**Background**

We run a fleet of walking robots and light arms in warehouses, and we repair them ourselves. We need a hollow-shaft strain wave joint module: one self-contained unit with motor, gear, brake, position sensing and servo drive, and a passage for the robot's own cables. Most of our failures are electronic, and today they cost us a whole joint.

**Goals**

- 30 Nm continuous and 66 Nm peak at the output, with a payload of 10 kg at 0.3 m from the axis.
- 41 rpm at light load and 30 rpm at rated torque, turning without end.
- With the power off, hold at least 45 Nm.
- Report the output's absolute position at power-up.
- Let our workshop change the electronics without opening the greased gear.
- Keep grease off the electronics and off the cables in the bore.

**Constraints**

- Clear bore of at least 15 mm, length of at most 95 mm, mass of at most 1.5 kg.
- Robot side: 80 mm h7 body as pilot, and M3 screws on a 74 mm circle. The circle is divided into 32 places; we need 20 of them, and the module may use the rest.
- Link side: 67 mm h7 pilot and 16 M3 screws on a 61 mm circle.
- Supply of 48 V DC, about 200 W continuous. CAN bus in and out. A 24 V stop line must remove torque and set the brake without software.
- Indoor, dry use.
- 2,000 units a year at a works cost of at most 600 euros.
- The maker is a gear and precision turning shop. Its finest gear hob is module 0.3, and there is no money for casting dies or press tools for this one size.

## Design

**What the arm asks of a rotor inside an 80 mm body**

The payload sets the continuous load: 10 kg × 9.81 × 0.3 m = 29.4 Nm. The 30 Nm rating therefore leaves almost nothing for the weight of the link. Whether the 10 kg include it must still be asked of the buyer; if they don't, the motor is too small. When the axis stands vertical, the same 29.4 Nm tilts the output bearing instead. The 66 Nm peak sizes the teeth, the thin gear wall and the drive current.

Everything has to sit round a bore of at least 15 mm. A motor beside the gear would break the 80 mm body, so all units go on one axis in a row. From the rear these are the boards, encoders, brake, motor, gear and output.

**How many teeth fit inside the link's screws**

A ratio near 100 would suit a small motor. With a module 0.3 hob, 101:1 takes 200 and 202 teeth, and the outer gear's roots then lie on 202 × 0.3 + 0.6 = 61.2 mm. That is right on the link's 61 mm screw circle. A special finer hob would solve it but works against the cost aim. I take 160 and 162 teeth, so the pitch diameter is 48 mm and the ratio is 162 / 2 = 81. The teeth are drawn with a pressure angle of 25°, but common hobs cut 20°. The maker has yet to say which its hob has, and the teeth must suit it.

The price is motor torque. At an assumed 60 % efficiency I need 30 / (81 × 0.6) = 0.62 Nm rated and 66 / (81 × 0.6) = 1.36 Nm peak. A frameless motor of 60 mm diameter with a 12.5 mm stack gives 0.62 Nm at 5.5 A, and 1.36 Nm at the drive's 12 A limit. It has no reserve at the rated point.

Either gear member could be the output. The link's M3 threads need a thick ring, and the flexible member could offer only a thin brim. So I hold the flexspline and let the circular spline turn. The flexspline is a hat, open through the middle, and its 3 mm brim is clamped between the bearing's outer ring and the front housing. Two O-rings seal the brim because nothing moves there.

The hat's wall and diaphragm are 0.2 mm thick. At peak torque the wall shear is 66 Nm / (2π × 23.35² mm² × 0.2 mm) = 96 MPa. The oval cam lifts the teeth by 0.26 mm at two opposite places. In a hat 26.5 mm long I estimate that this would bend the knee by 210 MPa either way. With the 44 MPa of shear from the rated torque that makes √(210² + 3 × 44²) = 223 MPa, a fatigue safety of about 1.4. For a part that nobody inspects and that carries the payload, 1.5 is usual.

A longer wall bends less at the knee, so the hat is 34.5 mm long. From the knee to the middle of the teeth it measures 26.6 mm where the short one has 18.6, and the bending falls to 210 × 18.6 / 26.6 = 147 MPa. With the same shear that makes 166 MPa, and the safety rises to 1.4 × 223 / 166 = 1.9. The bearing's inner ring stands 14 mm out of the outer one to carry the circular spline that far forward. The hat is turned and hobbed from 42CrMo4, then tumbled, because a polished surface lasts longer in bending. The circular spline is turned from ductile iron and broached.

**One bearing for the link**

Two ball bearings would need axial distance between them to resist tilt. One crossed roller bearing does it within a 13.5 mm ring. There are 48 rollers of 4 mm on a 63 mm circle, half of them facing each way. From the tilt alone the worst roller sees about 29.4 / (12 × 0.0315) = 78 N axially. The outer ring also carries the robot's screw holes. Between an M3 hole and the root of the roller track 1 mm of steel remains, so the track can't grow.

Both rings are turned from 100Cr6, hardened and ground. The rollers enter through a 6 mm hole in the inner ring. Its plug is ground to match that ring, a few microns below the track, since a proud plug would knock every roller. A screwed pin holds it and lets it out again.

**A bore through everything**

The rotor runs in two 25 × 37 × 7 ball bearings. Inside 25 mm come a 2 mm shaft wall, a 0.5 mm gap and a cable tube of 20 mm outside and 17.5 mm inside. The next smaller common bearing, with a 20 mm bore, would leave 12.5 mm by the same sum, which is too little.

The tube is one piece with the output plate, turned from 7075. It carries the output's rotation to the rear, so two magnetic rings, one for the rotor and one for the output, lie in one plane over a single sensor board. An encoder at the front would need its own board and wires past the gear.

The cam is milled on the shaft itself, with no coupling to take up error. Every register between the rotor's bearings and the circular spline is therefore held to H6/h6. A wave spring pushes the rear bearing forward with 120 N against an estimated 70 N of thrust from the wave generator. The brake and encoder gaps then stay as set.

**A brake in 12 mm**

At the output the brake would have to hold 45 Nm; at the rotor it needs 45 / 81 = 0.56 Nm. A spring-applied brake needs a coil that pulls the plate off across the open gap. About 1.2 T over two 0.2 mm gaps takes some 380 ampere-turns. My groove holds 525 turns at 0.25 A, or 131. So a permanent magnet does the clamping, and the coil only turns its flux aside while the joint runs. That costs 0.25² × 95 ohms = 6 W when warm.

I estimate a pull of 245 N when shut. At a friction of 0.15 and a mean radius of 24.6 mm this gives 0.9 Nm, or 73 Nm at the output. The faces are bare steel, because a lining would open the magnetic circuit, and dry indoor use allows it. A 0.4 mm leaf spring draws the armature back by 0.2 mm, and a shim sets that gap.

**Housings, boards and heat**

The rings, shaft and motor already bring the steel, so the three housings are 6061 aluminium. They are turned from bar and milled, which needs no dies. The flat pieces (leaf spring, shim, shield and armature) are laser-cut for the same reason. A waist of 71 mm in the front housing takes off 22 g. The stator is bonded straight into that housing, and its heat leaves through the robot's mount.

The drive board and the sensor board are plugged together and clamped on four posts at the rear. A soft pad takes the transistors' heat into the cover. Power, two bus plugs and a backup cell plug in through windows in the cover. The stop line holds two transistor switches on. When it drops, one cuts the gate drivers' supply and the other cuts the brake coil, with no controller between.

The phase, thermistor and brake leads run down one side, through a notch in both boards, to three plugs.

**Putting it together, and getting back in**

The stator is pinned and bonded in the bare front housing, followed by the front bearing and shaft seal. The roller bearing is filled, joined to the flexspline and screwed on. The oval wave generator can't pass the hat's stiff knee, so the shaft goes in from the toothed end, and the circular spline slides on over the oval. From the rear follow the magnets, rear bearing and main housing. The output plate with its tube then goes in from the front, and the brake, encoders, boards and cover close the rear.

For a board change, the robot's own cables first come out of the bore, because the cover and both boards are closed rings. Then the robot's plugs are pulled, four screws free the cover, three inner plugs come out and four studs release both boards. The gear stays shut. The encoders then need a new calibration.

**Against the brief**

- Torque, 30 and 66 Nm: not shown. The sums close, but with no motor reserve and an assumed efficiency. Below 60 % it needs a stronger motor. To be tested.
- Payload, 10 kg at 0.3 m: 29.4 Nm, so it stands or falls with the 30 Nm. To be tested.
- Speed: 41 rpm is 3,321 rpm at the rotor against 3,450 at no load, so it holds only when lightly loaded. I expect 34 rpm at 30 Nm. Both to be tested.
- Endless turning: met by the module, which has no stop. Cables led through the bore will still twist.
- Supply: 30 Nm at 34 rpm is 107 W, or 178 W at the motor's shaft. That leaves 22 W of the 200 for all electrical losses, and the brake coil alone takes 6 W. At the 30 rpm asked for, the shaft takes 157 W and 43 W are left. The losses in winding and bridge must be worked out before release. To be tested.
- Holding 45 Nm: 73 Nm estimated. To be tested, since bare faces change with wear and any grease. A worn brake would let the arm fall, so at every start the drive loads the shut brake with 0.56 Nm from the motor, at about 5 A, first one way and then the other, and watches the rotor's encoder. One way the arm's weight relieves the brake. The other way it adds up to 29.4 / 81 × 0.6 = 0.22 Nm, and the 0.78 Nm together stay below the estimated 0.9 Nm. If the brake slips, the drive reports it on the bus, and the motor holds the arm until the robot has set it down.
- Absolute position, CAN and stop line: planned, with the circuits only described so far. To be tested on the boards.
- Bore: met, 17.5 mm. Length: met, 94 mm without the robot's plugs.
- Mass: another maker's 80 mm joint with a brake weighs 1.17 kg, and the pieces of this one add up to about 1.39 kg, of which the hat's extra length costs 0.1 kg, mostly in the inner ring. That is heavier, but within 1.5 kg; to be weighed.
- Screw circles: met. Pilots: 80 and 67 mm as asked; the h7 fits are to be gauged.
- Board change with the gear shut: met, once the bore is cleared of cables.
- Grease: to be tested. Only one lip seal lies between the shaft and the cable tube, and replacing it means opening the gear.
- Cost: not costed. Bought parts, shop hours and the circular spline's broach must be priced at 2,000 a year against the 600 euros. The stock hob, if its angle fits, housings from bar and laser-cut flat pieces serve it.

The flexspline is the part I trust least. Its safety of 1.9 is an estimate and counts only the rated 30 Nm. If every turn carried a 66 Nm peak, the stress would be √(147² + 3 × 96²) = 222 MPa and the safety 1.4. The brake's hardest stop, which I put at 150 Nm, shears its wall by about 220 MPa, a little over half of what I expect to buckle it. Before release it must survive an endurance run with peaks and brake stops. If it breaks, the payload falls, because the brake sits on the motor's side. This hazard stays open: the buyer must say whether people can be under the arm, and so whether it needs a catch on the output side, which the model lacks. At the peaks the usual 1.5 is therefore still missed, and the 95 − 94 = 1 mm left can't close that. How many peaks the robots' work brings must still be worked out, and from that whether the hat needs a stronger steel, which the model doesn't have. The key seat also leaves only 0.8 mm of the shaft's 2 mm wall, whose strength at peak torque and in a brake stop is still to be calculated.

design.py (build123d, millimetres) builds the pieces and their assembly, and ends with product, the parts list, where each made piece names the folder of its shop programs. Its other words: bodies: what moves as one, the first standing still; joins: how the copies of a body hold; joints: a tree, each at 0 in the pose drawn; holds_by: the pair that keeps a setting, or hand, or load; stops: copies that meet at the end of a range; couples: gears, screws, belts and cables; springs: their two ends; cables: drawn only; order: each copy with the way it comes from, and how far; show: about six seconds of the product at work; yearly: how many are made in a year; spec: the ratings, loads, sizes and flows of such a product; turn: leaves its place by turning; drives: what moves each axis; tools: tool points with their payload; tolerances: datums, sizes and fits that matter, by piece. Part 1 of 2:

FILE: design.py
"""Hollow-shaft strain wave joint module, 80 mm, 81:1, with brake, two encoders and servo drive."""

import math

from build123d import *


# ---- Outside
BODY_D = 80  # h7, the host's pilot
OUTPUT_D = 67  # h7, the link's pilot
BORE = 17.5
MOUTH_R = 1
COVER_H, MAIN_H, FRONT_H, BRIM_H, RING_H = 13.5, 19, 22, 3, 13.5
INNER_PROUD, SPLINE_H, PLATE_H = 14, 6, 3
WAIST_D, WAIST_FROM, WAIST_H = 71, 3.5, 7.5
FACE_RELIEF_D, FACE_RELIEF = 51, 0.2
EDGE = 0.3  # edge break and lead-in
PILOT = 0.01  # taken off each spigot that centres the gear, which is gauged to its mate: the cam runs within 0.02 of the circular spline's axis
SEAT_ZONE, PILOT_ZONE = 0.012, 0.02  # how true a bearing seat and a second pilot lie to their piece's register, on the diameter
FIT, SLIP = 0.04, 0.12  # play of the cover and the brake hub, and of the poles on their boss
BOND = 0.05  # glue line, on the diameter
PRESS = 0.01  # grip on the thin rings of the wave bearing and the tube bearing; each also has a shoulder and retaining compound
SEAM, SEAM_EDGE = 0.3, 0.15  # the cover bears on its studs, so its skirt stops short of the housing

Z_MAIN = COVER_H
Z_FRONT = Z_MAIN + MAIN_H
Z_BRIM = Z_FRONT + FRONT_H
Z_RING = Z_BRIM + BRIM_H
Z_MOUNT = Z_RING + RING_H
Z_SPLINE = Z_MOUNT + INNER_PROUD
Z_PLATE = Z_SPLINE + SPLINE_H
LENGTH = Z_PLATE + PLATE_H

# ---- Screws: clearance hole, counterbore and countersink by thread size. Every screw, stud and nut goes in with threadlocker.
CLEAR = {1.6: 1.8, 2: 2.2, 2.5: 2.9, 3: 3.4}
COUNTERBORE = {2: (4.2, 2.2), 2.5: (5, 2.7)}
COUNTERSINK = {2: 4.5, 2.5: 5.6}
PITCH = {1.6: 0.35, 2: 0.4, 2.5: 0.45, 3: 0.5}
HOLE_BREAK = 0.2
TAP_DEPTH, SPLINE_THREAD_L = 7, 6  # blind threads in aluminium and in the inner ring

# ---- Mounting face: 32 places, every fourth a black screw, every eighth a bright one, the rest M3 for the host
MOUNT_PCD, MOUNT_PLACES = 74, 32
_mount = [(k + 0.5) * 360 / MOUNT_PLACES for k in range(MOUNT_PLACES)]
RING_SCREW_ANGLES = _mount[1::4]
BRIM_SCREW_ANGLES = _mount[3::8]
MOUNT_ANGLES = [a for a in _mount if a not in RING_SCREW_ANGLES + BRIM_SCREW_ANGLES]

# ---- Output face: 16 x M3 for the link, four plate screws between them
LINK_PCD, LINK_HOLES = 61, 16
LINK_ANGLES = [(k + 0.5) * 360 / LINK_HOLES for k in range(LINK_HOLES)]
PLATE_SCREW_ANGLES = [0, 90, 180, 270]
OUTPUT_TURN = 6.5

# ---- Strain wave gear
MODULE, FLEX_TEETH, PRESSURE_ANGLE = 0.3, 160, 25
RIGID_TEETH = FLEX_TEETH + 2
RATIO = RIGID_TEETH // (RIGID_TEETH - FLEX_TEETH)
WAVE = 0.26  # the cam's lift; the wall opens like a cone, from 0.23 at the teeth's inner end to 0.29 at the rim
RIGID_SHIFT = -0.03  # profile shift that takes up the backlash over the balls, where 40 teeth bear at once
INNER_RELIEF, RIM_RELIEF = 0.03, 0.035  # the flexspline's teeth are crowned to suit the cone, so that neither end digs in
ADDENDUM = 0.55 * MODULE
FLEX_PD, RIGID_PD = MODULE * FLEX_TEETH, MODULE * RIGID_TEETH
FLEX_TIP_D, FLEX_ROOT_D = FLEX_PD + 2 * ADDENDUM, FLEX_PD - 2.5 * MODULE
RIGID_TIP_D, RIGID_ROOT_D = RIGID_PD - 2 * ADDENDUM, RIGID_PD + 2 * MODULE
# The wave bends the knee by 147 MPa either way and the rated torque adds 44 MPa of shear, a safety of 1.9 against fatigue once polished; at peak torque it is 1.4.
# The brake's hardest stop, 150 N m, shears the wall by 220 MPa, a little over half of what buckles it.
FLEX_BORE, FLEX_WALL, DIAPHRAGM, FLEX_KNEE_R = 46.5, 0.2, 0.2, 1.2
FLEX_BOSS_D, FLEX_BOSS_H = 66.6, 1.8  # pilot in the outer ring
FLEX_SEAT_D = 65  # pilot on the front housing
FLEX_H, TOOTH_W = 34.5, 6.4
RIM_LEAD_IN, TOOTH_LEAD_IN = 0.1, 0.4  # at the flexspline's mouth, and where its teeth enter the circular spline
CAM_D, CAM_W, CAM_COLLAR_D = 34, 6.2, 36  # the oval is milled to suit its pair of splines, not ground
WAVE_BALL, WAVE_BALLS, WAVE_RING_T = 4.5, 23, 1.15
Z_CAM_TOP = Z_BRIM + FLEX_H - 0.1
ROTOR_TURN = RATIO * OUTPUT_TURN
SPLINE_SPIGOT_D, SPLINE_SPIGOT_H, PLATE_SPIGOT_D, PLATE_SPIGOT_H = 52, 2.2, 50, 1.5
SPLINE_PCD = 59.5
SPLINE_SCREW_ANGLES = [22.5 + 45 * k for k in range(8)]
CORD, GLAND_W, GLAND_H = 1, 1.3, 0.8  # each static O-ring lies round a spigot, squeezed 20 %
BRIM_RING_BORE = 66.5

# ---- Crossed roller bearing
INNER_D, LIP_SEAL_D = 65, 69
LIP_SEAL_W, LIP_SEAL_SUNK = 3, 0.5
INNER_BORE = 50
RACE_PD, RACE_GAP, ROLLER_D, ROLLER_L, ROLLERS = 63, 0.5, 4, 3.8, 48
RACE_V = ROLLER_D / math.sqrt(2)  # from the rollers' circle to the root of each V; the rollers are graded to a light preload
RACE_RELIEF = 1  # undercut at the root, for the wheel
Z_RACE, Z_INNER = 64, 60
# The plug is ground to match its own ring, a few microns under the track. Its pin unscrews, so it comes out again to try the fit and to regrade the rollers.
PLUG_D, PLUG_PLAY, PLUG_PIN_D, PLUG_PIN_L, PLUG_PIN_THREAD_L, PLUG_PIN_AT = 6, 0.01, 2, 10, 3, 26.8
PLUG_PIN_DEPTH = PLUG_PIN_L + 0.6

# ---- Motor: frameless 60 x 12.5, 18 slots, 20 poles
STATOR_D, STATOR_BORE, STACK_H, WINDING_H, STATOR_RIM, SLOTS = 60, 43, 12.5, 4.5, 1.8, 18
AIR_GAP, MAGNET_BORE, MAGNET_H, POLES = 0.6, 33, 14.5, 20
Z_STACK = 36.5
STATOR_PIN_PCD, STATOR_PIN_ANGLE, STATOR_PIN_DEPTH = 60.6, 270, 6.2  # a pin between stack and housing turns the leads to their window
WINDING_D = STATOR_D - 2 * STATOR_RIM
Z_MAGNET = Z_STACK - (MAGNET_H - STACK_H) / 2

# ---- Rotor shaft and its bearings
JOURNAL_D, BEARING_D, BEARING_W = 25, 37, 7  # 6805
FRONT_SEAT_D, SHANK_D = JOURNAL_D + 0.005, JOURNAL_D - 0.01  # k5 under the front bearing; the rest slides on and is clamped by the nut
REAR_SEAT_D = BEARING_D + 0.02  # G6: the outer ring slides under the wave spring
BEARING_LAND_D, BEARING_LIP_D = 28.6, 32
SHAFT_BORE, SHAFT_RELIEF_BORE = 21, 24
SEAL_TRACK_D, SEAL_LEAD_IN, SHAFT_SEAL_D, SHAFT_SEAL_W = 28, 1.5, 35, 4
TUBE_D, BORE_SEAL_D, BORE_SEAL_W = 20, 26, 4  # only this lip seal lies between the shaft and the cable tube
Z_FRONT_BEARING, Z_REAR_BEARING = 56, 27
Z_SHAFT_SEAL = Z_FRONT_BEARING + BEARING_W + 1
Z_BORE_SEAL = Z_CAM_TOP - BORE_SEAL_W
SNAP_GROOVE_D, SNAP_W, SNAP_T = 38.2, 2, 0.8
SPRING_H, SPRING_T, SPRING_D, SPRING_BORE = 1.7, 0.5, 36.6, 30  # it holds the shaft forward against the wave generator's thrust, which keeps the brake's and the encoder's gaps
SPRING_LIP_D = 31
KEY_W, KEY_L, KEYSEAT_DEPTH, KEYWAY_DEPTH, Z_KEY = 2, 10, 1.2, 1, 44  # DIN 6885 A 2 x 2, small for the sake of the 2 mm wall
FLAT_AT, FLAT_L = 11.75, 8.6  # the flat that the brake hub holds by
NUT_M, NUT_PITCH, NUT_D, NUT_H = 24, 0.75, 32, 3
NUT_SLOTS, NUT_SLOT_W, NUT_SLOT_DEPTH = 4, 3, 2
Z_SHAFT, Z_NUT_FACE = 18.6, 21.8
THREAD_L, RELIEF_W, RELIEF_D = 3.5, 1.2, 22.9

# ---- Housings inside
JOINT_D, JOINT_H = 75, 2  # the main housing's spigot in the front housing, and its bore
COVER_BORE, COVER_ROOM_D, COVER_SPIGOT_H = 77, 76.6, 2
Z_CEILING, FRONT_SPIGOT_H, FRONT_BOSS_D = 54.5, 3, 40
Z_WEB, WEB_T, REAR_BOSS_D, Z_REAR_BOSS = 28, 2.5, 41, 24
SHIELD_T = 0.5
SHIELD_D = 59
HOUSING_PCD = 65.5
STUD_PCD = 67.5  # at any angle the standoffs' corners stay 0.86 clear of the turning brake
HOUSING_SCREW_ANGLES = [60 * k for k in range(6)]
STUD_ANGLES = [45 + 90 * k for k in range(4)]
DOWEL_D, DOWEL_L, DOWEL_PLAY, DOWEL_ANGLE = 2, 6, 0.05, 200
DOWEL_DEPTH = DOWEL_L / 2 + 0.5  # both holes are blind, so the pin is shut in
WINDOW_W, WINDOW_FROM, WINDOW_TO, WINDOW_R = 17, 26.5, 35.5, 3  # way for the leads, toward +y
PHASE_LEAD, THIN_LEAD, LEAD_AT, SENSE_LEAD_AT = 1.6, 0.7, 33.5, 5.6
GROMMET_T, GROMMET_SQUEEZE, GROMMET_SLIT = 1.5, 0.2, 0.4

# ---- Permanent magnet brake
# The magnet pulls 16 N across the gap and 245 N when shut, which holds 0.9 N m.
# From 0.22 to 0.28 A the coil turns the flux aside through the bypass gap, and the leaf spring opens the brake.
# Both pole faces are ground together after bonding. They and the armature's face stay bare, and are flat within 0.01.
BRAKE_D, BRAKE_H, BRAKE_BACK, POLE_W = 60, 6.8, 1.4, 1.2
BRAKE_MAGNET_D, BRAKE_MAGNET_BORE, BRAKE_MAGNET_T = 55, 44, 1
POLE_FLANGE_T, BYPASS_GAP, COIL_SUNK = 1.2, 0.2, 0.3
POLE_BOND = 0.1  # glue line between the magnet and the inner pole
EAR_W, EAR_T, EAR_ROOT_D, EAR_ROOT_R = 6.5, 1.6, 60.2, 2.2
LEAD_HOLE_D, LEAD_HOLE_ANGLE, SLEEVE_BORE, SLEEVE_L = 2, 106, 1.5, 4  # the sleeve carries the leads out past the armature
BRAKE_GAP, ARMATURE_T, HUB_FLANGE_T = 0.2, 1.8, 2.1
SHIM_T = 0.3  # picked from 0.05 to 0.6 in steps of 0.05 to set the gap; one thickness is drawn and cut
LEAF_T, LEAF_PCD, LEAF_W = 0.4, 52, 6  # it pulls back with 3 N when open and 8 N when shut
LEAF_SCREW, HEAD_HOLE_D = 1.6, 3.8
LEAF_PRELOAD, LEAF_RELIEF_W, LEAF_RELIEF_ANGLE = 0.1, 10, 68  # the hub's screws bend the leaf down into three reliefs; it is drawn flat
LEAF_HUB_ANGLES, LEAF_ARMATURE_ANGLES = [0, 120, 240], [60, 180, 300]
BRAKE_HUB_D, BRAKE_HUB_RECESS_D, BRAKE_HUB_WEB = 40, 37, 1.5
Z_POLE = Z_WEB - BRAKE_H
Z_BRAKE_MAGNET = Z_WEB - BRAKE_BACK - BRAKE_MAGNET_T
Z_INNER_POLE_TOP = Z_BRAKE_MAGNET - POLE_BOND
COIL_H = Z_INNER_POLE_TOP - POLE_FLANGE_T - Z_POLE - COIL_SUNK
Z_COIL_LEADS = Z_POLE + COIL_SUNK + COIL_H / 2
Z_ARMATURE = Z_POLE - BRAKE_GAP - ARMATURE_T
Z_LEAF = Z_ARMATURE - LEAF_T
Z_BRAKE_HUB = Z_LEAF - HUB_FLANGE_T
LEAF_SEAT_H = HUB_FLANGE_T - LEAF_PRELOAD  # floor of the reliefs; between them the open armature rests on the flange, through the leaf

# ---- Encoders and boards
# Each ring has a master track of so many pole pairs as its chip decodes, and a nonius track with one pair less inside it. The chip lies between the two.
CODE_T, TRACK_SPACING = 1, 3.6
MOTOR_PAIRS, MOTOR_POLE_W, MOTOR_CODE_BORE, MOTOR_CODE_D = 64, 1.28, 42, 56  # iC-MU
OUTPUT_PAIRS, OUTPUT_POLE_W, OUTPUT_CODE_BORE, OUTPUT_CODE_D = 32, 1.5, 21, 34  # iC-MU150
MOTOR_CHIP_AT = MOTOR_PAIRS * MOTOR_POLE_W / math.pi - TRACK_SPACING / 2
OUTPUT_CHIP_AT = OUTPUT_PAIRS * OUTPUT_POLE_W / math.pi - TRACK_SPACING / 2
Z_CODE = Z_BRAKE_HUB - CODE_T
# The hub is pressed on the tube up to a shoulder, which sets its ring flush with the motor's, 0.4 over the chips.
CODE_HUB_BORE, CODE_HUB_PRESS, CODE_HUB_L, CODE_HUB_FLANGE_T = 19.1, 0.04, 2.8, 1
# The tube's end runs in a bearing in the cover, right behind the hub, and is free to slide in it.
TUBE_BEARING_BORE, TUBE_BEARING_D, TUBE_BEARING_W, TUBE_BEARING_LIP_D = 19.05, 25.4, 3.97, 23.6  # ER1634
TUBE_END_D, Z_TUBE_END, Z_TUBE_BEARING = TUBE_BEARING_BORE - PILOT, 0.3, 1.2
# One stack on each of four axes: pole's ear, post, sensor board, spacer, drive board, stud and cover.
STANDOFF_AF, STANDOFF_DEPTH, POST_L, POST_THREAD_L, FOOT_L, FOOT_THREAD_L = 5, 6, 12, 6, 6, 10
SPACER_D, SPACER_H, SPACER_PILOT_D, SPACER_PILOT_H, SPACER_HOLE = 5.1, 3, 3.6, 1.4, 3.7  # it alone sets the boards apart, by the stacking connector's mated height
BOARD_HOLE, NOTCH_W = 2.7, 25
SENSOR_D, SENSOR_BORE, SENSOR_T, SENSOR_NOTCH_AT = 74, 20, 1.6, 32.5  # the notch keeps all leads 2.5 off the turning brake
DRIVE_D, DRIVE_BORE, DRIVE_T, DRIVE_NOTCH_AT = 75, 22.5, 1.6, 31
Z_SENSOR = Z_WEB - EAR_T - POST_L - SENSOR_T
Z_DRIVE = Z_SENSOR - SPACER_H - DRIVE_T
COVER_FLOOR = Z_DRIVE - FOOT_L
PAD_AT, PAD_W, PAD_L, PAD_R, PAD_T = (25.5, 0), 10, 24, 4, 1.5  # thermal pad under the bridge
PAD_SQUEEZE, PAD_SUNK, PAD_RIM = 0.3, 0.4, 1.2
Z_PAD_SEAT = Z_DRIVE - PAD_T + PAD_SQUEEZE
COVER_HUB_D, COVER_HUB_H, BORE_GAP = 28, 5.2, 0.2

# ---- Sockets on the drive board: x, y, turn. Width, depth, height of each kind.
POWER_AT, POWER_SIZE, POWER_PITCH = (0, -24, 0), (10.2, 5.2, 8), 5  # XT30
BUS_AT, BUS_SIZE = [(-28, 6, 90), (-28, -6, 90)], (8.25, 4.25, 4.05)  # JST GH, 4 poles
BATTERY_AT, SMALL_SIZE = (-14, -24, 0), (5.75, 4.25, 4.05)  # JST GH, 2 poles
PHASE_AT, PHASE_SIZE, PHASE_PITCH, PHASE_MATED_H = (0, 19.3, 0), (9.65, 9.9, 4.4), 3, 7  # Micro-Fit 3.0
PHASE_SOCKET_W = 12.65  # the socket is wider than its plug
BRAKE_AT, SENSE_AT, SMALL_PITCH = (-10.5, 24, 0), (10.5, 24, 0), 1.25
STACKER_AT, STACKER_SIZE = (-20, -10, 90), (4.7, 3.8, 2.2)  # DF12, 10 poles, 3 high when mated
SOCKET_WALL, PHASE_PLUG_OUT, SMALL_PLUG_OUT = 0.6, 7, 2
BARB_L, BARB_H = 1.2, 0.35
PLUG_ROOM, LATCH_ROOM, COVER_WINDOW_R = 1, 6.5, 1.7
LATCH_POCKET_W, LATCH_POCKET_L = 7, 11  # in the cover's floor, under the phase plug's thumb latch
LATCH_POCKET_AT, Z_LATCH_POCKET = (PHASE_AT[0], PHASE_AT[1] + (PHASE_SIZE[1] + PHASE_PLUG_OUT) / 2), Z_DRIVE - PHASE_MATED_H - 0.3

UP = (Align.CENTER, Align.CENTER, Align.MIN)
DOWN = (Align.CENTER, Align.CENTER, Align.MAX)


def circle_points(pcd, angles):
    return [(pcd / 2 * math.cos(math.radians(a)), pcd / 2 * math.sin(math.radians(a))) for a in angles]


def places(pcd, angles, z=0, flip=False):
    """Places on a bolt circle; flipped ones look down."""
    return [Location((x, y, z), (180 * flip, 0, 0)) for x, y in circle_points(pcd, angles)]


def half_section(outside, inside):
    """Sketch of a turned piece. Both lists rise, as (diameter, z); a third number chamfers that corner, or rounds it if negative."""
    corners = outside + inside[::-1]
    with BuildSketch(Plane.XZ) as sketch:
        with BuildLine():
            Polyline(*[(c[0] / 2, c[1]) for c in corners], close=True)
        make_face()
        for d, z, size in (c for c in corners if len(c) == 3):
            corner = sketch.vertices().sort_by_distance((d / 2, z, 0))[0]
            chamfer(corner, size) if size > 0 else fillet(corner, -size)
    return sketch.sketch


def ring_section(d, bore, h, edge=None):
    broken = (edge,) if edge else ()
    return [(d, 0, *broken), (d, h, *broken)], [(bore, 0, *broken), (bore, h, *broken)]


def tooth_outline(teeth, pitch_d, tip_d, root_d, shift):
    """Corners of a ring of outward teeth, the first on +x; the circular spline's gaps have this form too. At 160 teeth the flanks are straight."""
    slope, corners = math.tan(math.radians(PRESSURE_ANGLE)), []
    for k in range(teeth):
        for side, d in ((-1, root_d), (-1, tip_d), (1, tip_d), (1, root_d)):
            half = math.pi * MODULE / 4 - (d - pitch_d) / 2 * slope
            angle = 2 * math.pi * k / teeth + side * half / (pitch_d / 2)
            corners.append(((d / 2 + shift) * math.cos(angle), (d / 2 + shift) * math.sin(angle)))
    return corners


def race(side, z):
    """The V track of the outer (1) or the inner (-1) ring, with its middle at z."""
    land, root, half = RACE_PD + 2 * side * RACE_GAP, RACE_PD + 2 * side * RACE_V, RACE_RELIEF / 2
    flank = [(land, RACE_V - RACE_GAP), (root - side * RACE_RELIEF, half), (root, half)]
    return [(d, z - h) for d, h in flank] + [(d, z + h) for d, h in flank[::-1]]


# ---- Output


def output_plate_section():
    spigot, end, stop, seat = PLATE_SPIGOT_D - PILOT, Z_TUBE_END - Z_PLATE, Z_BRAKE_HUB + CODE_HUB_FLANGE_T - Z_PLATE, CODE_HUB_BORE + CODE_HUB_PRESS
    outside = [(TUBE_END_D, end, EDGE), (TUBE_END_D, stop - CODE_HUB_L - 0.5), (seat, stop - CODE_HUB_L), (seat, stop), (TUBE_D, stop, 0.1),
               (TUBE_D, -PLATE_SPIGOT_H, -0.5), (spigot, -PLATE_SPIGOT_H, EDGE), (spigot, 0), (OUTPUT_D, 0, EDGE), (OUTPUT_D, PLATE_H, EDGE)]
    inside = [(BORE, end, 0.2), (BORE, PLATE_H - FACE_RELIEF, -MOUTH_R), (FACE_RELIEF_D - 2 * FACE_RELIEF, PLATE_H - FACE_RELIEF), (FACE_RELIEF_D, PLATE_H)]
    return outside, inside


def make_output_plate():
    with BuildPart() as plate:
        revolve(half_section(*output_plate_section()), Axis.Z)
        with Locations(*places(LINK_PCD, LINK_ANGLES, PLATE_H)):
            CounterSinkHole(CLEAR[3] / 2, CLEAR[3] / 2 + HOLE_BREAK, PLATE_H, 90)
        with Locations(*places(LINK_PCD, PLATE_SCREW_ANGLES, PLATE_H)):
            CounterSinkHole(CLEAR[2] / 2, COUNTERSINK[2] / 2, PLATE_H, 90)
    return plate.part


def circular_spline_section():
    spigot, floor, gland = SPLINE_SPIGOT_D - PILOT, SPLINE_H - PLATE_SPIGOT_H - 0.2, PLATE_SPIGOT_D + 2 * GLAND_W
    outside = [(spigot, -SPLINE_SPIGOT_H, EDGE), (spigot, 0), (OUTPUT_D, 0, 0.2), (OUTPUT_D, SPLINE_H, EDGE)]
    inside = [(RIGID_TIP_D, -SPLINE_SPIGOT_H, TOOTH_LEAD_IN), (RIGID_TIP_D, floor), (PLATE_SPIGOT_D, floor), (PLATE_SPIGOT_D, SPLINE_H - GLAND_H, 0.1),
              (gland, SPLINE_H - GLAND_H), (gland, SPLINE_H)]
    return outside, inside


def rigid_teeth():
    return tooth_outline(RIGID_TEETH, RIGID_PD, RIGID_ROOT_D, RIGID_TIP_D, RIGID_SHIFT)


def make_circular_spline():
    with BuildPart() as spline:
        revolve(half_section(*circular_spline_section()), Axis.Z)
        with Locations(*places(LINK_PCD, LINK_ANGLES, SPLINE_H)):
            Hole(3 / 2)
        with Locations(*places(LINK_PCD, PLATE_SCREW_ANGLES, SPLINE_H)):
            Hole(2 / 2)
        with Locations(*places(SPLINE_PCD, SPLINE_SCREW_ANGLES, SPLINE_H)):
            CounterBoreHole(CLEAR[2.5] / 2, COUNTERBORE[2.5][0] / 2, COUNTERBORE[2.5][1])
        with BuildSketch():
            Polygon(*rigid_teeth(), align=None)
        extrude(amount=SPLINE_H, both=True, mode=Mode.SUBTRACT)
    return spline.part


def inner_ring_section():
    top, land, step, gland = Z_SPLINE - Z_INNER, RACE_PD - 2 * RACE_GAP, Z_MOUNT - LIP_SEAL_W - Z_INNER, SPLINE_SPIGOT_D + 2 * GLAND_W
    floor = top - SPLINE_SPIGOT_H - EDGE
    outside = [(land, 0, EDGE), *race(-1, Z_RACE - Z_INNER), (land, step), (INNER_D, step, 0.2), (INNER_D, top, EDGE)]
    inside = [(INNER_BORE, 0, EDGE), (INNER_BORE, floor), (SPLINE_SPIGOT_D, floor), (SPLINE_SPIGOT_D, top - GLAND_H, 0.2), (gland, top - GLAND_H), (gland, top)]
    return outside, inside


def make_inner_ring():
    with BuildPart() as ring:
        revolve(half_section(*inner_ring_section()), Axis.Z)
        with Locations(*places(SPLINE_PCD, SPLINE_SCREW_ANGLES, Z_SPLINE - Z_INNER)):
            Hole(2.5 / 2, SPLINE_THREAD_L)
        with BuildSketch(Plane.YZ):  # the rollers go in here
            with Locations((0, Z_RACE - Z_INNER)):
                Circle(PLUG_D / 2)
        extrude(amount=INNER_D, mode=Mode.SUBTRACT)
        with Locations((PLUG_PIN_AT, 0, 0)):
            Cylinder(PLUG_PIN_D / 2, PLUG_PIN_DEPTH, align=UP, mode=Mode.SUBTRACT)
    return ring.part


def make_filling_plug():
    """Its end completes the inner track, so its origin is the middle of the rollers' circle."""
    land = RACE_PD - 2 * RACE_GAP
    with BuildPart() as plug:
        with BuildSketch(Plane.YZ.offset(INNER_BORE / 2)):
            Circle((PLUG_D - PLUG_PLAY) / 2)
        extrude(amount=(INNER_D - INNER_BORE) / 2)
        chamfer(plug.edges().sort_by(Axis.X)[0], EDGE)
        revolve(half_section([(land, -PLUG_D), *race(-1, 0), (land, PLUG_D)], [(0, -PLUG_D), (0, PLUG_D)]), Axis.Z, mode=Mode.INTERSECT)
        with Locations((PLUG_PIN_AT, 0, 0)):
            Hole(PLUG_PIN_D / 2)
    return plug.part


def make_roller():
    with BuildPart() as roller:
        Cylinder(ROLLER_D / 2, ROLLER_L)
        chamfer(roller.edges().filter_by(GeomType.CIRCLE), 0.2)
    return roller.part


# ---- Fixed side of the gear


def outer_ring_section():
    land, gland, recess, seat = RACE_PD + 2 * RACE_GAP, FLEX_BOSS_D + 2 * GLAND_W, FLEX_BOSS_H + 0.3, RING_H - LIP_SEAL_W - LIP_SEAL_SUNK
    outside = [(BODY_D, 0, 0.2), (BODY_D, RING_H, EDGE)]
    inside = [(gland, 0), (gland, GLAND_H), (FLEX_BOSS_D, GLAND_H, 0.2), (FLEX_BOSS_D, recess, -0.5), (land, recess, 0.2), *race(1, Z_RACE - Z_RING),
              (land, seat, 0.2), (LIP_SEAL_D, seat, -0.5), (LIP_SEAL_D, RING_H, 0.15)]
    return outside, inside


def make_outer_ring():
    with BuildPart() as ring:
        revolve(half_section(*outer_ring_section()), Axis.Z)
        with Locations(*places(MOUNT_PCD, MOUNT_ANGLES, RING_H)):
            CounterSinkHole(CLEAR[3] / 2, CLEAR[3] / 2 + HOLE_BREAK, None, 90)
        with Locations(*places(MOUNT_PCD, RING_SCREW_ANGLES, RING_H)):
            CounterBoreHole(CLEAR[2] / 2, COUNTERBORE[2][0] / 2, COUNTERBORE[2][1])
        with Locations(*places(MOUNT_PCD, BRIM_SCREW_ANGLES, RING_H)):
            CounterSinkHole(CLEAR[2] / 2, COUNTERSINK[2] / 2, None, 90)
    return ring.part


def flexspline_section():
    top, tube, gland, teeth = BRIM_H + FLEX_BOSS_H, FLEX_BORE + 2 * FLEX_WALL, FLEX_SEAT_D + 2 * GLAND_W, FLEX_H - TOOTH_W
    outside = [(BODY_D, 0, EDGE), (BODY_D, BRIM_H, EDGE), (FLEX_BOSS_D - PILOT, BRIM_H), (FLEX_BOSS_D - PILOT, top, EDGE), (tube, top, -FLEX_KNEE_R),
               (tube, teeth - 1.5), (FLEX_TIP_D, teeth), (FLEX_TIP_D, FLEX_H, 0.2)]
    inside = [(gland, 0), (gland, GLAND_H), (FLEX_SEAT_D, GLAND_H, EDGE), (FLEX_SEAT_D, top - DIAPHRAGM, -0.5),
              (FLEX_BORE, top - DIAPHRAGM, -FLEX_KNEE_R - DIAPHRAGM), (FLEX_BORE, FLEX_H, RIM_LEAD_IN)]
    return outside, inside


def tooth_crown():
    """Heights on the flexspline with their profile shift, from the hob's run-out to the rim."""
    return [(FLEX_H - TOOTH_W - 2, -INNER_RELIEF), (FLEX_H - TOOTH_W, -INNER_RELIEF), (FLEX_H - TOOTH_W / 2, 0), (FLEX_H, -RIM_RELIEF)]


def flex_tooth_gaps():
    with BuildPart() as gaps:
        with Locations((0, 0, FLEX_H)):
            Cylinder(FLEX_TIP_D / 2 + 1, FLEX_H - tooth_crown()[0][0], align=DOWN)
        for z, shift in tooth_crown():
            with BuildSketch(Plane.XY.offset(z)):
                Polygon(*tooth_outline(FLEX_TEETH, FLEX_PD, FLEX_TIP_D + MODULE / 2, FLEX_ROOT_D, shift), align=None)
        loft(ruled=True, mode=Mode.SUBTRACT)
    return gaps.part


def make_flexspline():
    """Drawn round, as it is made; the wave generator springs its toothed end into the circular spline at two places"""
    with BuildPart() as hat:
        revolve(half_section(*flexspline_section()), Axis.Z)
        with Locations(*places(MOUNT_PCD, MOUNT_ANGLES, BRIM_H)):
            Hole(CLEAR[3] / 2)
        with Locations(*places(MOUNT_PCD, RING_SCREW_ANGLES, BRIM_H)):
            Hole(CLEAR[2] / 2)
        with Locations(*places(MOUNT_PCD, BRIM_SCREW_ANGLES, BRIM_H)):
            Hole(2 / 2)
        add(flex_tooth_gaps(), mode=Mode.SUBTRACT)
    return hat.part


# ---- Housings


def front_housing_section():
    waist_top, deck, ceiling = WAIST_FROM + WAIST_H, FRONT_H + FRONT_SPIGOT_H, Z_CEILING - Z_FRONT
    shoulder, bearing, seal = Z_STACK + STACK_H - Z_FRONT, Z_FRONT_BEARING - Z_FRONT, Z_SHAFT_SEAL - Z_FRONT
    top, room, groove = seal + SHAFT_SEAL_W + EDGE, WINDING_D + 2, bearing - SNAP_T - 0.05
    outside = [(BODY_D, 0, EDGE), (BODY_D, WAIST_FROM, EDGE), (WAIST_D, WAIST_FROM), (WAIST_D, waist_top), (BODY_D, waist_top, EDGE), (BODY_D, FRONT_H, EDGE),
               (FLEX_SEAT_D - PILOT, FRONT_H), (FLEX_SEAT_D - PILOT, deck, EDGE), (FRONT_BOSS_D, deck, -1), (FRONT_BOSS_D, top, EDGE)]
    inside = [(JOINT_D, 0, EDGE), (JOINT_D, JOINT_H), (STATOR_D + BOND, JOINT_H, EDGE), (STATOR_D + BOND, shoulder), (room, shoulder), (room, ceiling, -0.8),
              (BEARING_D, ceiling, 0.2), (BEARING_D, groove), (SNAP_GROOVE_D, groove), (SNAP_GROOVE_D, bearing), (BEARING_D, bearing),
              (BEARING_D, bearing + BEARING_W), (BEARING_LIP_D, bearing + BEARING_W), (BEARING_LIP_D, seal), (SHAFT_SEAL_D, seal), (SHAFT_SEAL_D, top, EDGE)]
    return outside, inside


def make_front_housing():
    with BuildPart() as housing:
        revolve(half_section(*front_housing_section()), Axis.Z)
        for size, angles in ((3, MOUNT_ANGLES), (2, RING_SCREW_ANGLES)):
            with Locations(*places(MOUNT_PCD, angles, FRONT_H)):
                Cylinder(size / 2, TAP_DEPTH, align=DOWN, mode=Mode.SUBTRACT)
        with Locations(*places(HOUSING_PCD, HOUSING_SCREW_ANGLES, JOINT_H)):
            Cylinder(2.5 / 2, TAP_DEPTH, align=UP, mode=Mode.SUBTRACT)
        with Locations(*places(HOUSING_PCD, [DOWEL_ANGLE], JOINT_H)):
            Cylinder(DOWEL_D / 2, DOWEL_DEPTH, align=UP, mode=Mode.SUBTRACT)
        with Locations(*places(STATOR_PIN_PCD, [STATOR_PIN_ANGLE], JOINT_H)):
            Cylinder(DOWEL_D / 2, STATOR_PIN_DEPTH, align=UP, mode=Mode.SUBTRACT)
    return housing.part


def main_housing_section():
    """As turned; the two annular pockets round the bearing boss are milled."""
    top, low, seat = MAIN_H + JOINT_H, Z_REAR_BOSS - Z_MAIN, Z_REAR_BEARING - SPRING_H - Z_MAIN
    outside = [(COVER_BORE - FIT, -COVER_SPIGOT_H, EDGE), (COVER_BORE - FIT, 0), (BODY_D, 0, SEAM_EDGE), (BODY_D, MAIN_H - 0.1, EDGE),
               (JOINT_D - PILOT, MAIN_H - 0.1), (JOINT_D - PILOT, top, EDGE)]
    inside = [(JOINT_D, -COVER_SPIGOT_H, 0.2), (JOINT_D, low), (SPRING_LIP_D, low, EDGE), (SPRING_LIP_D, seat), (REAR_SEAT_D, seat), (REAR_SEAT_D, top, EDGE)]
    return outside, inside


def lead_window(more=0):
    with BuildSketch() as window:
        with Locations((0, (WINDOW_FROM + WINDOW_TO) / 2)):
            RectangleRounded(WINDOW_W + 2 * more, WINDOW_TO - WINDOW_FROM + 2 * more, WINDOW_R + more)
    return window.sketch


def make_main_housing():
    web, top = Z_WEB - Z_MAIN, MAIN_H + JOINT_H
    with BuildPart() as housing:
        revolve(half_section(*main_housing_section()), Axis.Z)
        with BuildSketch(Plane.XY.offset(web)):  # room for the brake
            Circle(JOINT_D / 2)
            Circle((REAR_BOSS_D - SLIP) / 2, mode=Mode.SUBTRACT)
        extrude(amount=Z_REAR_BOSS - Z_WEB, mode=Mode.SUBTRACT)
        with BuildSketch(Plane.XY.offset(web + WEB_T)):  # room for the shield and the end winding
            Circle(SHIELD_D / 2)
            Circle(REAR_BOSS_D / 2, mode=Mode.SUBTRACT)
        extrude(amount=top, mode=Mode.SUBTRACT)
        extrude(lead_window(), top, mode=Mode.SUBTRACT)
        for d, pcd, angles in ((CLEAR[2.5], HOUSING_PCD, HOUSING_SCREW_ANGLES), (2.5, STUD_PCD, STUD_ANGLES)):
            with Locations(*places(pcd, angles, top)):
                Hole(d / 2, top - web)
        with Locations(*places(HOUSING_PCD, [DOWEL_ANGLE], top)):
            Hole((DOWEL_D + DOWEL_PLAY) / 2, DOWEL_DEPTH)
    return housing.part


def make_lead_grommet():
    """Keeps the motor's leads off the window's edges and the turning armature; they are laid in through the slit."""
    with BuildPart() as grommet:
        with BuildSketch():
            add(lead_window(GROMMET_SQUEEZE))
            with Locations(((SENSE_LEAD_AT + THIN_LEAD - PHASE_PITCH) / 2, LEAD_AT)):
                SlotCenterToCenter(SENSE_LEAD_AT + THIN_LEAD + PHASE_PITCH, PHASE_LEAD, mode=Mode.SUBTRACT)
            with Locations((PHASE_PITCH / 2, LEAD_AT)):
                Rectangle(GROMMET_SLIT, WINDOW_W, align=(Align.CENTER, Align.MAX), mode=Mode.SUBTRACT)
        extrude(amount=GROMMET_T)
    return grommet.part


def rear_cover_section():
    """As turned; the floor is then milled down round the hub and the heat boss."""
    bore, relief, seat, boss = TUBE_END_D + 2 * BORE_GAP, Z_TUBE_BEARING - EDGE, TUBE_BEARING_D - PRESS, Z_PAD_SEAT + PAD_SUNK
    outside = [(BODY_D, 0, 0.5), (BODY_D, COVER_H - SEAM, SEAM_EDGE)]
    inside = [(bore, 0, EDGE), (bore, relief), (TUBE_BEARING_LIP_D, relief), (TUBE_BEARING_LIP_D, Z_TUBE_BEARING), (seat, Z_TUBE_BEARING),
              (seat, COVER_HUB_H, EDGE), (COVER_HUB_D + 2, COVER_HUB_H), (COVER_HUB_D + 2, boss), (COVER_BORE, boss), (COVER_BORE, COVER_H - SEAM, EDGE)]
    return outside, inside


def cover_windows():
    """x, y, width and length of the openings under the outer sockets. The bus sockets share one, and a latched plug has room for a fingertip on each side."""
    (x, y, _), (_, other, _) = BUS_AT
    bus = ((x, (y + other) / 2, BUS_AT[0][2]), (BUS_SIZE[0] + y - other, *BUS_SIZE[1:]), LATCH_ROOM)
    sockets = [(POWER_AT, POWER_SIZE, PLUG_ROOM), (BATTERY_AT, SMALL_SIZE, LATCH_ROOM), bus]
    return [(x, y, *(width + 2 * PLUG_ROOM, depth + 2 * room)[::-1 if turn else 1]) for (x, y, turn), (width, depth, _), room in sockets]


def make_rear_cover():
    with BuildPart() as cover:
        revolve(half_section(*rear_cover_section()), Axis.Z)
        with BuildSketch(Plane.XY.offset(COVER_FLOOR)):
            Circle(COVER_ROOM_D / 2)
            Circle(COVER_HUB_D / 2, mode=Mode.SUBTRACT)
            with Locations(PAD_AT):
                RectangleRounded(PAD_W + 2 * PAD_RIM, PAD_L + 2 * PAD_RIM, PAD_R + PAD_RIM, mode=Mode.SUBTRACT)
        extrude(amount=Z_DRIVE - COVER_FLOOR, mode=Mode.SUBTRACT)
        with BuildSketch(Plane.XY.offset(Z_PAD_SEAT)):
            with Locations(PAD_AT):
                RectangleRounded(PAD_W + 0.2, PAD_L + 0.2, PAD_R + 0.1)
        extrude(amount=PAD_T, mode=Mode.SUBTRACT)
        with BuildSketch(Plane.XY.offset(Z_LATCH_POCKET)):
            with Locations(LATCH_POCKET_AT):
                RectangleRounded(LATCH_POCKET_W, LATCH_POCKET_L, COVER_WINDOW_R)
        extrude(amount=COVER_FLOOR, mode=Mode.SUBTRACT)
        with BuildSketch():
            for x, y, width, length in cover_windows():
                with Locations((x, y)):
                    RectangleRounded(width, length, COVER_WINDOW_R)
        extrude(amount=COVER_FLOOR, mode=Mode.SUBTRACT)
        with Locations(*places(STUD_PCD, STUD_ANGLES, flip=True)):
            CounterSinkHole(CLEAR[2.5] / 2, COUNTERSINK[2.5] / 2, COVER_FLOOR, 90)
    return cover.part


def make_shield_plate():
    with BuildPart() as shield:
        with BuildSketch():
            Circle(SHIELD_D / 2 - 0.3)
            Circle(REAR_BOSS_D / 2 + 0.2, mode=Mode.SUBTRACT)
            with Locations((0, WINDOW_FROM)):
                Rectangle(SHIELD_D, SHIELD_D, align=(Align.CENTER, Align.MIN), mode=Mode.SUBTRACT)
        extrude(amount=SHIELD_T)
    return shield.part


# ---- Rotor


def rotor_shaft_section():
    """As turned; the cam is then milled oval."""
    top, shoulder = Z_CAM_TOP - Z_SHAFT, Z_FRONT_BEARING + BEARING_W - Z_SHAFT
    cam, seat, blank = top - CAM_W, top - BORE_SEAL_W, CAM_D + 2 * WAVE + 0.3
    outside = [(NUT_M, 0, 0.5), (NUT_M, THREAD_L), (RELIEF_D, THREAD_L), (RELIEF_D, THREAD_L + RELIEF_W), (SHANK_D, THREAD_L + RELIEF_W, EDGE),
               (SHANK_D, shoulder - BEARING_W - 0.5), (FRONT_SEAT_D, shoulder - BEARING_W), (FRONT_SEAT_D, shoulder),
               (SEAL_TRACK_D - 1, shoulder), (SEAL_TRACK_D, shoulder + SEAL_LEAD_IN), (SEAL_TRACK_D, cam - 1, -1),
               (CAM_COLLAR_D, cam - 1, 0.2), (CAM_COLLAR_D, cam), (blank, cam), (blank, top, 0.6)]
    inside = [(SHAFT_BORE, 0, 0.2), (SHAFT_BORE, shoulder), (SHAFT_RELIEF_BORE, shoulder + 2), (SHAFT_RELIEF_BORE, seat), (BORE_SEAL_D, seat), (BORE_SEAL_D, top, EDGE)]
    return outside, inside


def make_rotor_shaft():
    with BuildPart() as shaft:
        revolve(half_section(*rotor_shaft_section()), Axis.Z)
        with BuildSketch(Plane.XY.offset(Z_CAM_TOP - Z_SHAFT)):
            Circle(CAM_COLLAR_D)
            Ellipse((CAM_D + PRESS) / 2 + WAVE, (CAM_D + PRESS) / 2 - WAVE, mode=Mode.SUBTRACT)
        extrude(amount=-CAM_W, mode=Mode.SUBTRACT)
        with BuildSketch(Plane.YZ.offset(JOURNAL_D / 2 - KEYSEAT_DEPTH)):
            with Locations((0, Z_KEY - Z_SHAFT)):
                SlotOverall(KEY_L, KEY_W, rotation=90)
        extrude(amount=KEY_W, mode=Mode.SUBTRACT)
        with Locations((FLAT_AT, 0, 0)):
            Box(JOURNAL_D, JOURNAL_D, FLAT_L, align=(Align.MIN, Align.CENTER, Align.MIN), mode=Mode.SUBTRACT)
    return shaft.part


def rotor_hub_section():
    foot = Z_REAR_BEARING + BEARING_W
    length, start, seat = Z_FRONT_BEARING - foot, Z_MAGNET - foot, MAGNET_BORE - BOND
    stop = start + MAGNET_H
    outside = [(BEARING_LAND_D, 0, 0.2), (BEARING_LAND_D, start), (seat, start, EDGE), (seat, stop), (MAGNET_BORE + 3, stop), (MAGNET_BORE + 3, stop + 1.2, 0.2),
               (BEARING_LAND_D, stop + 1.2), (BEARING_LAND_D, length, 0.2)]
    return outside, [(JOURNAL_D + 0.02, 0, EDGE), (JOURNAL_D + 0.02, length, EDGE)]


def make_rotor_hub():
    with BuildPart() as hub:
        revolve(half_section(*rotor_hub_section()), Axis.Z)
        Box(JOURNAL_D / 2 + KEYWAY_DEPTH, KEY_W, Z_FRONT_BEARING, align=(Align.MIN, Align.CENTER, Align.MIN), mode=Mode.SUBTRACT)
    return hub.part


def lock_nut_section():
    return ring_section(NUT_D, NUT_M, NUT_H, 0.2)


def make_lock_nut():
    with BuildPart() as nut:
        revolve(half_section(*lock_nut_section()), Axis.Z)
        with BuildSketch():
            with PolarLocations(NUT_D / 2, NUT_SLOTS):  # for the socket's pegs
                SlotOverall(2 * NUT_SLOT_DEPTH, NUT_SLOT_W)
        extrude(amount=NUT_H, mode=Mode.SUBTRACT)
    return nut.part


# ---- Brake


def outer_pole_section():
    """As turned; the flange is then milled down to four ears."""
    flange, back, bore = STUD_PCD + EAR_W + 0.5, BRAKE_H - BRAKE_BACK, BRAKE_D - 2 * POLE_W
    outside = [(BRAKE_D, 0, 0.2), (BRAKE_D, BRAKE_H - EAR_T), (flange, BRAKE_H - EAR_T), (flange, BRAKE_H)]
    return outside, [(bore, 0), (bore, back), (REAR_BOSS_D, back), (REAR_BOSS_D, BRAKE_H, EDGE)]


def pole_outline():
    """A disc with a round-ended ear at each sensor post."""
    with BuildSketch() as outline:
        Circle(EAR_ROOT_D / 2)
        for angle in STUD_ANGLES:
            SlotCenterPoint(*[circle_points(pcd, [angle])[0] for pcd in (REAR_BOSS_D, STUD_PCD)], EAR_W)
        fillet([v for v in outline.vertices() if abs(math.hypot(v.X, v.Y) - EAR_ROOT_D / 2) < 0.01 and abs(v.Y) > 0.01], EAR_ROOT_R)
    return outline.sketch


def make_outer_pole():
    with BuildPart() as pole:
        revolve(half_section(*outer_pole_section()), Axis.Z)
        extrude(pole_outline(), BRAKE_H, mode=Mode.INTERSECT)
        with Locations(*places(STUD_PCD, STUD_ANGLES, BRAKE_H)):
            Hole(CLEAR[2.5] / 2)
        with BuildSketch(Plane.YZ.rotated((0, 0, LEAD_HOLE_ANGLE))):
            with Locations((0, Z_COIL_LEADS - Z_POLE)):
                Circle(LEAD_HOLE_D / 2)
        extrude(amount=BRAKE_D, mode=Mode.SUBTRACT)
    return pole.part


def inner_pole_section():
    top, flange, wall = Z_INNER_POLE_TOP - Z_POLE, BRAKE_D - 2 * POLE_W - 2 * BYPASS_GAP, REAR_BOSS_D + 2 * POLE_W
    outside = [(wall, 0, 0.2), (wall, top - POLE_FLANGE_T), (flange, top - POLE_FLANGE_T), (flange, top)]
    return outside, [(REAR_BOSS_D, 0), (REAR_BOSS_D, top, EDGE)]


def make_inner_pole():
    with BuildPart() as pole:
        revolve(half_section(*inner_pole_section()), Axis.Z)
    return pole.part


def make_armature():
    with BuildPart() as armature:
        with BuildSketch():
            Circle(BRAKE_D / 2)
            Circle(REAR_BOSS_D / 2, mode=Mode.SUBTRACT)
        extrude(amount=ARMATURE_T)
        for d, angles in ((LEAF_SCREW, LEAF_ARMATURE_ANGLES), (HEAD_HOLE_D, LEAF_HUB_ANGLES)):
            with Locations(*places(LEAF_PCD, angles, ARMATURE_T)):
                Hole(d / 2)
    return armature.part


def make_leaf_spring():
    with BuildPart() as leaf:
        with BuildSketch():
            Circle((LEAF_PCD + LEAF_W) / 2)
            Circle((LEAF_PCD - LEAF_W) / 2, mode=Mode.SUBTRACT)
            with Locations(*circle_points(LEAF_PCD, LEAF_HUB_ANGLES + LEAF_ARMATURE_ANGLES)):
                Circle(CLEAR[LEAF_SCREW] / 2, mode=Mode.SUBTRACT)
        extrude(amount=LEAF_T)
    return leaf.part


def make_brake_shim():
    with BuildPart() as shim:
        with BuildSketch():
            Circle(BEARING_LAND_D / 2)
            Circle(JOURNAL_D / 2 + 0.1, mode=Mode.SUBTRACT)
        extrude(amount=SHIM_T)
    return shim.part


def brake_hub_section():
    """As turned; the bore is then broached to its D."""
    face, top, spigot, low = Z_NUT_FACE - Z_BRAKE_HUB, Z_REAR_BEARING - SHIM_T - Z_BRAKE_HUB, MOTOR_CODE_BORE - BOND, 0.2 - CODE_T
    outside = [(spigot, low, 0.2), (spigot, 0), (BRAKE_D, 0, 0.2), (BRAKE_D, HUB_FLANGE_T, 0.2), (BRAKE_HUB_D, HUB_FLANGE_T), (BRAKE_HUB_D, face + BRAKE_HUB_WEB, EDGE),
               (BEARING_LAND_D, face + BRAKE_HUB_WEB), (BEARING_LAND_D, top, 0.2)]
    return outside, [(BRAKE_HUB_RECESS_D, low), (BRAKE_HUB_RECESS_D, face), (2 * FLAT_AT - 0.2, face), (2 * FLAT_AT - 0.2, top)]


def d_bore():
    with BuildSketch() as bore:
        Circle((JOURNAL_D + FIT) / 2)
        with Locations((FLAT_AT + FIT / 2, 0)):
            Rectangle(JOURNAL_D, JOURNAL_D, align=(Align.MIN, Align.CENTER), mode=Mode.SUBTRACT)
    return bore.sketch


def make_brake_hub():
    with BuildPart() as hub:
        revolve(half_section(*brake_hub_section()), Axis.Z)
        extrude(d_bore(), Z_REAR_BEARING, mode=Mode.SUBTRACT)
        with BuildSketch(Plane.XY.offset(LEAF_SEAT_H)):
            for angle in LEAF_HUB_ANGLES:
                SlotArc(Edge.make_circle(LEAF_PCD / 2, start_angle=angle - LEAF_RELIEF_ANGLE / 2, end_angle=angle + LEAF_RELIEF_ANGLE / 2), LEAF_RELIEF_W)
        extrude(amount=LEAF_PRELOAD, mode=Mode.SUBTRACT)
        for d, angles in ((LEAF_SCREW, LEAF_HUB_ANGLES), (HEAD_HOLE_D, LEAF_ARMATURE_ANGLES)):
            with Locations(*places(LEAF_PCD, angles, HUB_FLANGE_T)):
                Hole(d / 2)
    return hub.part


# ---- Encoders and boards


def encoder_hub_section():
    low, spigot = CODE_HUB_FLANGE_T - CODE_HUB_L, OUTPUT_CODE_BORE - BOND
    outside = [(spigot, low, 0.2), (spigot, 0), (OUTPUT_CODE_D, 0), (OUTPUT_CODE_D, CODE_HUB_FLANGE_T, 0.2)]
    return outside, [(CODE_HUB_BORE, low, 0.1), (CODE_HUB_BORE, CODE_HUB_FLANGE_T, 0.2)]


def make_encoder_hub():
    with BuildPart() as hub:
        revolve(half_section(*encoder_hub_section()), Axis.Z)
    return hub.part


def board_outline(d, bore, notch_at, hole):
    """A ring with a notch for the leads and a hole at each stud."""
    with BuildSketch() as outline:
        Circle(d / 2)
        Circle(bore / 2, mode=Mode.SUBTRACT)
        with Locations((0, notch_at)):
            RectangleRounded(NOTCH_W, NOTCH_W, 1.5, align=(Align.CENTER, Align.MIN), mode=Mode.SUBTRACT)
        with Locations(*circle_points(STUD_PCD, STUD_ANGLES)):
            Circle(hole / 2, mode=Mode.SUBTRACT)
    return outline.sketch


def make_sensor_board():
    with BuildPart() as board:
        extrude(board_outline(SENSOR_D, SENSOR_BORE, SENSOR_NOTCH_AT, BOARD_HOLE), SENSOR_T)
    return board.part


def make_drive_board():
    with BuildPart() as board:
        extrude(board_outline(DRIVE_D, DRIVE_BORE, DRIVE_NOTCH_AT, SPACER_HOLE), DRIVE_T)
        with Locations(POWER_AT[:2]):  # the power socket's two pins
            with GridLocations(POWER_PITCH, 0, 2, 1):
                Hole(1.8 / 2)
        with Locations((PHASE_AT[0], PHASE_AT[1] + 0.35)):  # the phase socket's peg
            Hole(3 / 2)
    return board.part


def make_thermal_pad():
    with BuildPart() as pad:
        with BuildSketch():
            RectangleRounded(PAD_W, PAD_L, PAD_R)
        extrude(amount=PAD_T)
    return pad.part


# ---- Bought parts


def make_plain_ring(d, bore, h, edge=None):
    with BuildPart() as ring:
        revolve(half_section(*ring_section(d, bore, h, edge)), Axis.Z)
    return ring.part


def make_stator_stack():
    with BuildPart() as stack:
        revolve(half_section(*ring_section(STATOR_D, STATOR_BORE, STACK_H, 0.2)), Axis.Z)
        with PolarLocations(STATOR_BORE / 2, SLOTS):
            Box(2.4, 1.2, STACK_H, align=UP, mode=Mode.SUBTRACT)  # slot mouths
        with Locations(*places(STATOR_PIN_PCD, [STATOR_PIN_ANGLE], STACK_H)):
            Hole((DOWEL_D + DOWEL_PLAY) / 2)  # the notch, opposite the leads
    return stack.part

def make_stator_windings():
    bore = STATOR_BORE + 2.6
    with BuildPart() as windings:
        revolve(half_section([(WINDING_D, -WINDING_H, 1.3), (WINDING_D, 0)], [(bore, -WINDING_H, 1.3), (bore, 0)]), Axis.Z)
        with Locations((0, 0, -WINDING_H)):
            with PolarLocations((WINDING_D + bore) / 4, SLOTS):
                Box(WINDING_D - bore, 0.9, 1.5 * WINDING_H, mode=Mode.SUBTRACT)  # between the coils
        mirror(about=Plane.XY.offset(STACK_H / 2))
    return windings.part


def make_rotor_magnets():
    outer = STATOR_BORE - 2 * AIR_GAP
    with BuildPart() as rotor:
        revolve(half_section(*ring_section(outer, MAGNET_BORE, MAGNET_H, 0.2)), Axis.Z)
        with PolarLocations(outer / 2, POLES):
            Box(4.8, 0.5, MAGNET_H, align=UP, mode=Mode.SUBTRACT)  # between the magnets
    return rotor.part


def make_wave_ring(outer):
    """The inner ring is oval, as it sits on the cam; the outer one is drawn round like the flexspline, though the balls press both oval"""
    with BuildPart() as ring:
        revolve(half_section(*(ring_section(FLEX_BORE, FLEX_BORE - 2 * WAVE_RING_T, CAM_W, EDGE) if outer else ring_section(CAM_D + 2 * WAVE_RING_T, CAM_D, CAM_W, 0.2))), Axis.Z)
        with Locations((0, 0, CAM_W / 2)):
            Torus((CAM_D + FLEX_BORE) / 4, WAVE_BALL / 2 + 0.02, mode=Mode.SUBTRACT)
        if not outer:
            scale(by=(1 + 2 * WAVE / CAM_D, 1 - 2 * WAVE / CAM_D, 1), about=(0, 0, 0))
    return ring.part


def make_wave_balls():
    r = (CAM_D + FLEX_BORE) / 4
    with BuildPart() as balls:
        with BuildSketch(Plane.XY.offset(CAM_W / 2 - 1)):  # cage
            Ellipse(r + WAVE + 0.6, r - WAVE + 0.6)
            Ellipse(r + WAVE - 0.6, r - WAVE - 0.6, mode=Mode.SUBTRACT)
        extrude(amount=-1.6)
        turns = [2 * math.pi * (k + 0.25) / WAVE_BALLS for k in range(WAVE_BALLS)]
        with Locations(*[((r + WAVE) * math.cos(a), (r - WAVE) * math.sin(a), CAM_W / 2) for a in turns]):
            Sphere(WAVE_BALL / 2)
    return balls.part


def make_bearing_ring(bore, d, width, outer):
    """One ring of a sealed ball bearing; the seals sit in the outer one."""
    pitch, ball = (bore + d) / 2, 0.29 * (d - bore)
    land = pitch + (0.7 if outer else -0.7) * ball
    with BuildPart() as ring:
        revolve(half_section(*(ring_section(d, land, width, 0.2) if outer else ring_section(land, bore, width, 0.2))), Axis.Z)
        with Locations((0, 0, width / 2)):
            Torus(pitch / 2, ball / 2 + 0.01, mode=Mode.SUBTRACT)
        for z in (0.3, width - 0.6) * outer:
            with BuildSketch(Plane.XY.offset(z)):
                Circle(land / 2 + 0.1)
                Circle(pitch - land / 2 + 0.1, mode=Mode.SUBTRACT)
            extrude(amount=0.3)
    return ring.part


def make_bearing_balls(bore, d, width, count):
    pitch, ball = (bore + d) / 2, 0.29 * (d - bore)
    with BuildPart() as balls:
        with BuildSketch(Plane.XY.offset(width / 2)):  # cage
            Circle(pitch / 2 + 0.2 * ball)
            Circle(pitch / 2 - 0.2 * ball, mode=Mode.SUBTRACT)
        extrude(amount=0.1 * ball, both=True)
        with Locations((0, 0, width / 2)):
            with PolarLocations(pitch / 2, count, 5):
                Sphere(ball / 2)
    return balls.part


def make_lip_seal(shaft, d, width):
    """The closed side lies on z = 0; the rubber rim and the lip are drawn as they sit, squeezed into the bore and stretched on the shaft."""
    room = d - shaft
    outside = [(d, 0, 0.25), (d, width, 0.35), (d - 0.3 * room, width), (d - 0.3 * room, 0.3 * width), (shaft + 0.45 * room, 0.3 * width), (shaft + 0.35 * room, 0.8 * width)]
    inside = [(shaft + 0.15 * room, 0), (shaft + 0.15 * room, 0.25 * width), (shaft, 0.55 * width), (shaft + 0.15 * room, 0.8 * width)]
    with BuildPart() as seal:
        revolve(half_section(outside, inside), Axis.Z)
    return seal.part


def make_o_ring(bore):
    with BuildPart() as ring:
        Torus((bore + CORD) / 2, CORD / 2)
    return ring.part


def make_snap_ring():
    with BuildPart() as ring:
        revolve(half_section(*ring_section(SNAP_GROOVE_D, SNAP_GROOVE_D - 2 * SNAP_W, SNAP_T)), Axis.Z, 340)
    return ring.part


def make_wave_spring():
    turns, wave = [math.radians(10 * k) for k in range(36)], (SPRING_H - SPRING_T) / 2
    rims = [Edge.make_spline([(d / 2 * math.cos(a), d / 2 * math.sin(a), wave + wave * math.cos(3 * a)) for a in turns], periodic=True) for d in (SPRING_BORE, SPRING_D)]
    with BuildPart() as spring:
        extrude(Face.make_surface_from_curves(*rims), amount=SPRING_T, dir=(0, 0, 1))
    return spring.part


def make_key():
    with BuildPart() as key:
        with BuildSketch():
            SlotOverall(KEY_L, KEY_W)
        extrude(amount=KEY_W)
        chamfer(key.faces().sort_by(Axis.Z)[0].edges() + key.faces().sort_by(Axis.Z)[-1].edges(), 0.2)
    return key.part


def make_dowel():
    with BuildPart() as pin:
        Cylinder(DOWEL_D / 2, DOWEL_L, align=UP)
        chamfer(pin.edges().filter_by(GeomType.CIRCLE), 0.2)
    return pin.part


def make_plug_pin():
    """A plain shank with a slot in its lower end and a thread on its upper one."""
    with BuildPart() as pin:
        Cylinder(PLUG_PIN_D / 2, PLUG_PIN_L, align=UP)
        chamfer(pin.edges().filter_by(GeomType.CIRCLE), 0.2)
        Box(PLUG_PIN_D, 0.3, 0.8, align=UP, mode=Mode.SUBTRACT)
    return pin.part


def make_screw(kind, d, length):
    """kind: "cap" (ISO 4762), "sunk" (ISO 10642) or "pan" (ISO 7045)."""
    head = {"cap": [(d, 0), (1.5 * d + 0.78, 0), (1.5 * d + 0.78, d, d / 10)], "sunk": [(d, -0.62 * d), (2.24 * d, 0)], "pan": [(d, 0), (2 * d, 0), (2 * d, 0.8 * d, -0.45 * d)]}[kind]
    top = head[-1][1]
    with BuildPart() as screw:
        revolve(half_section([(d, -length, d / 10), *head], [(0, -length), (0, top)]), Axis.Z)
        with BuildSketch(Plane.XY.offset(top)):
            if kind == "pan":
                Rectangle(d, d / 4)
                Rectangle(d / 4, d)
            else:
                RegularPolygon((d - 0.5 if kind == "cap" else 0.62 * d) / 2, 6, major_radius=False)
        extrude(amount=-0.45 * d, mode=Mode.SUBTRACT)
    return screw.part


def standoff_depth(length):
    return min(length - 1.5, STANDOFF_DEPTH)


def make_standoff(length, thread):
    with BuildPart() as standoff:
        with BuildSketch():
            RegularPolygon(STANDOFF_AF / 2, 6, major_radius=False)
        extrude(amount=length)
        Cylinder(2.5 / 2, thread, align=DOWN)
        with Locations((0, 0, length)):
            Cylinder(2.5 / 2, standoff_depth(length), align=DOWN, mode=Mode.SUBTRACT)
    return standoff.part


def make_board_spacer():
    with BuildPart() as spacer:
        Cylinder(SPACER_D / 2, SPACER_H, align=UP)
        Cylinder(SPACER_PILOT_D / 2, SPACER_PILOT_H, align=DOWN)
        Hole(BOARD_HOLE / 2)
    return spacer.part
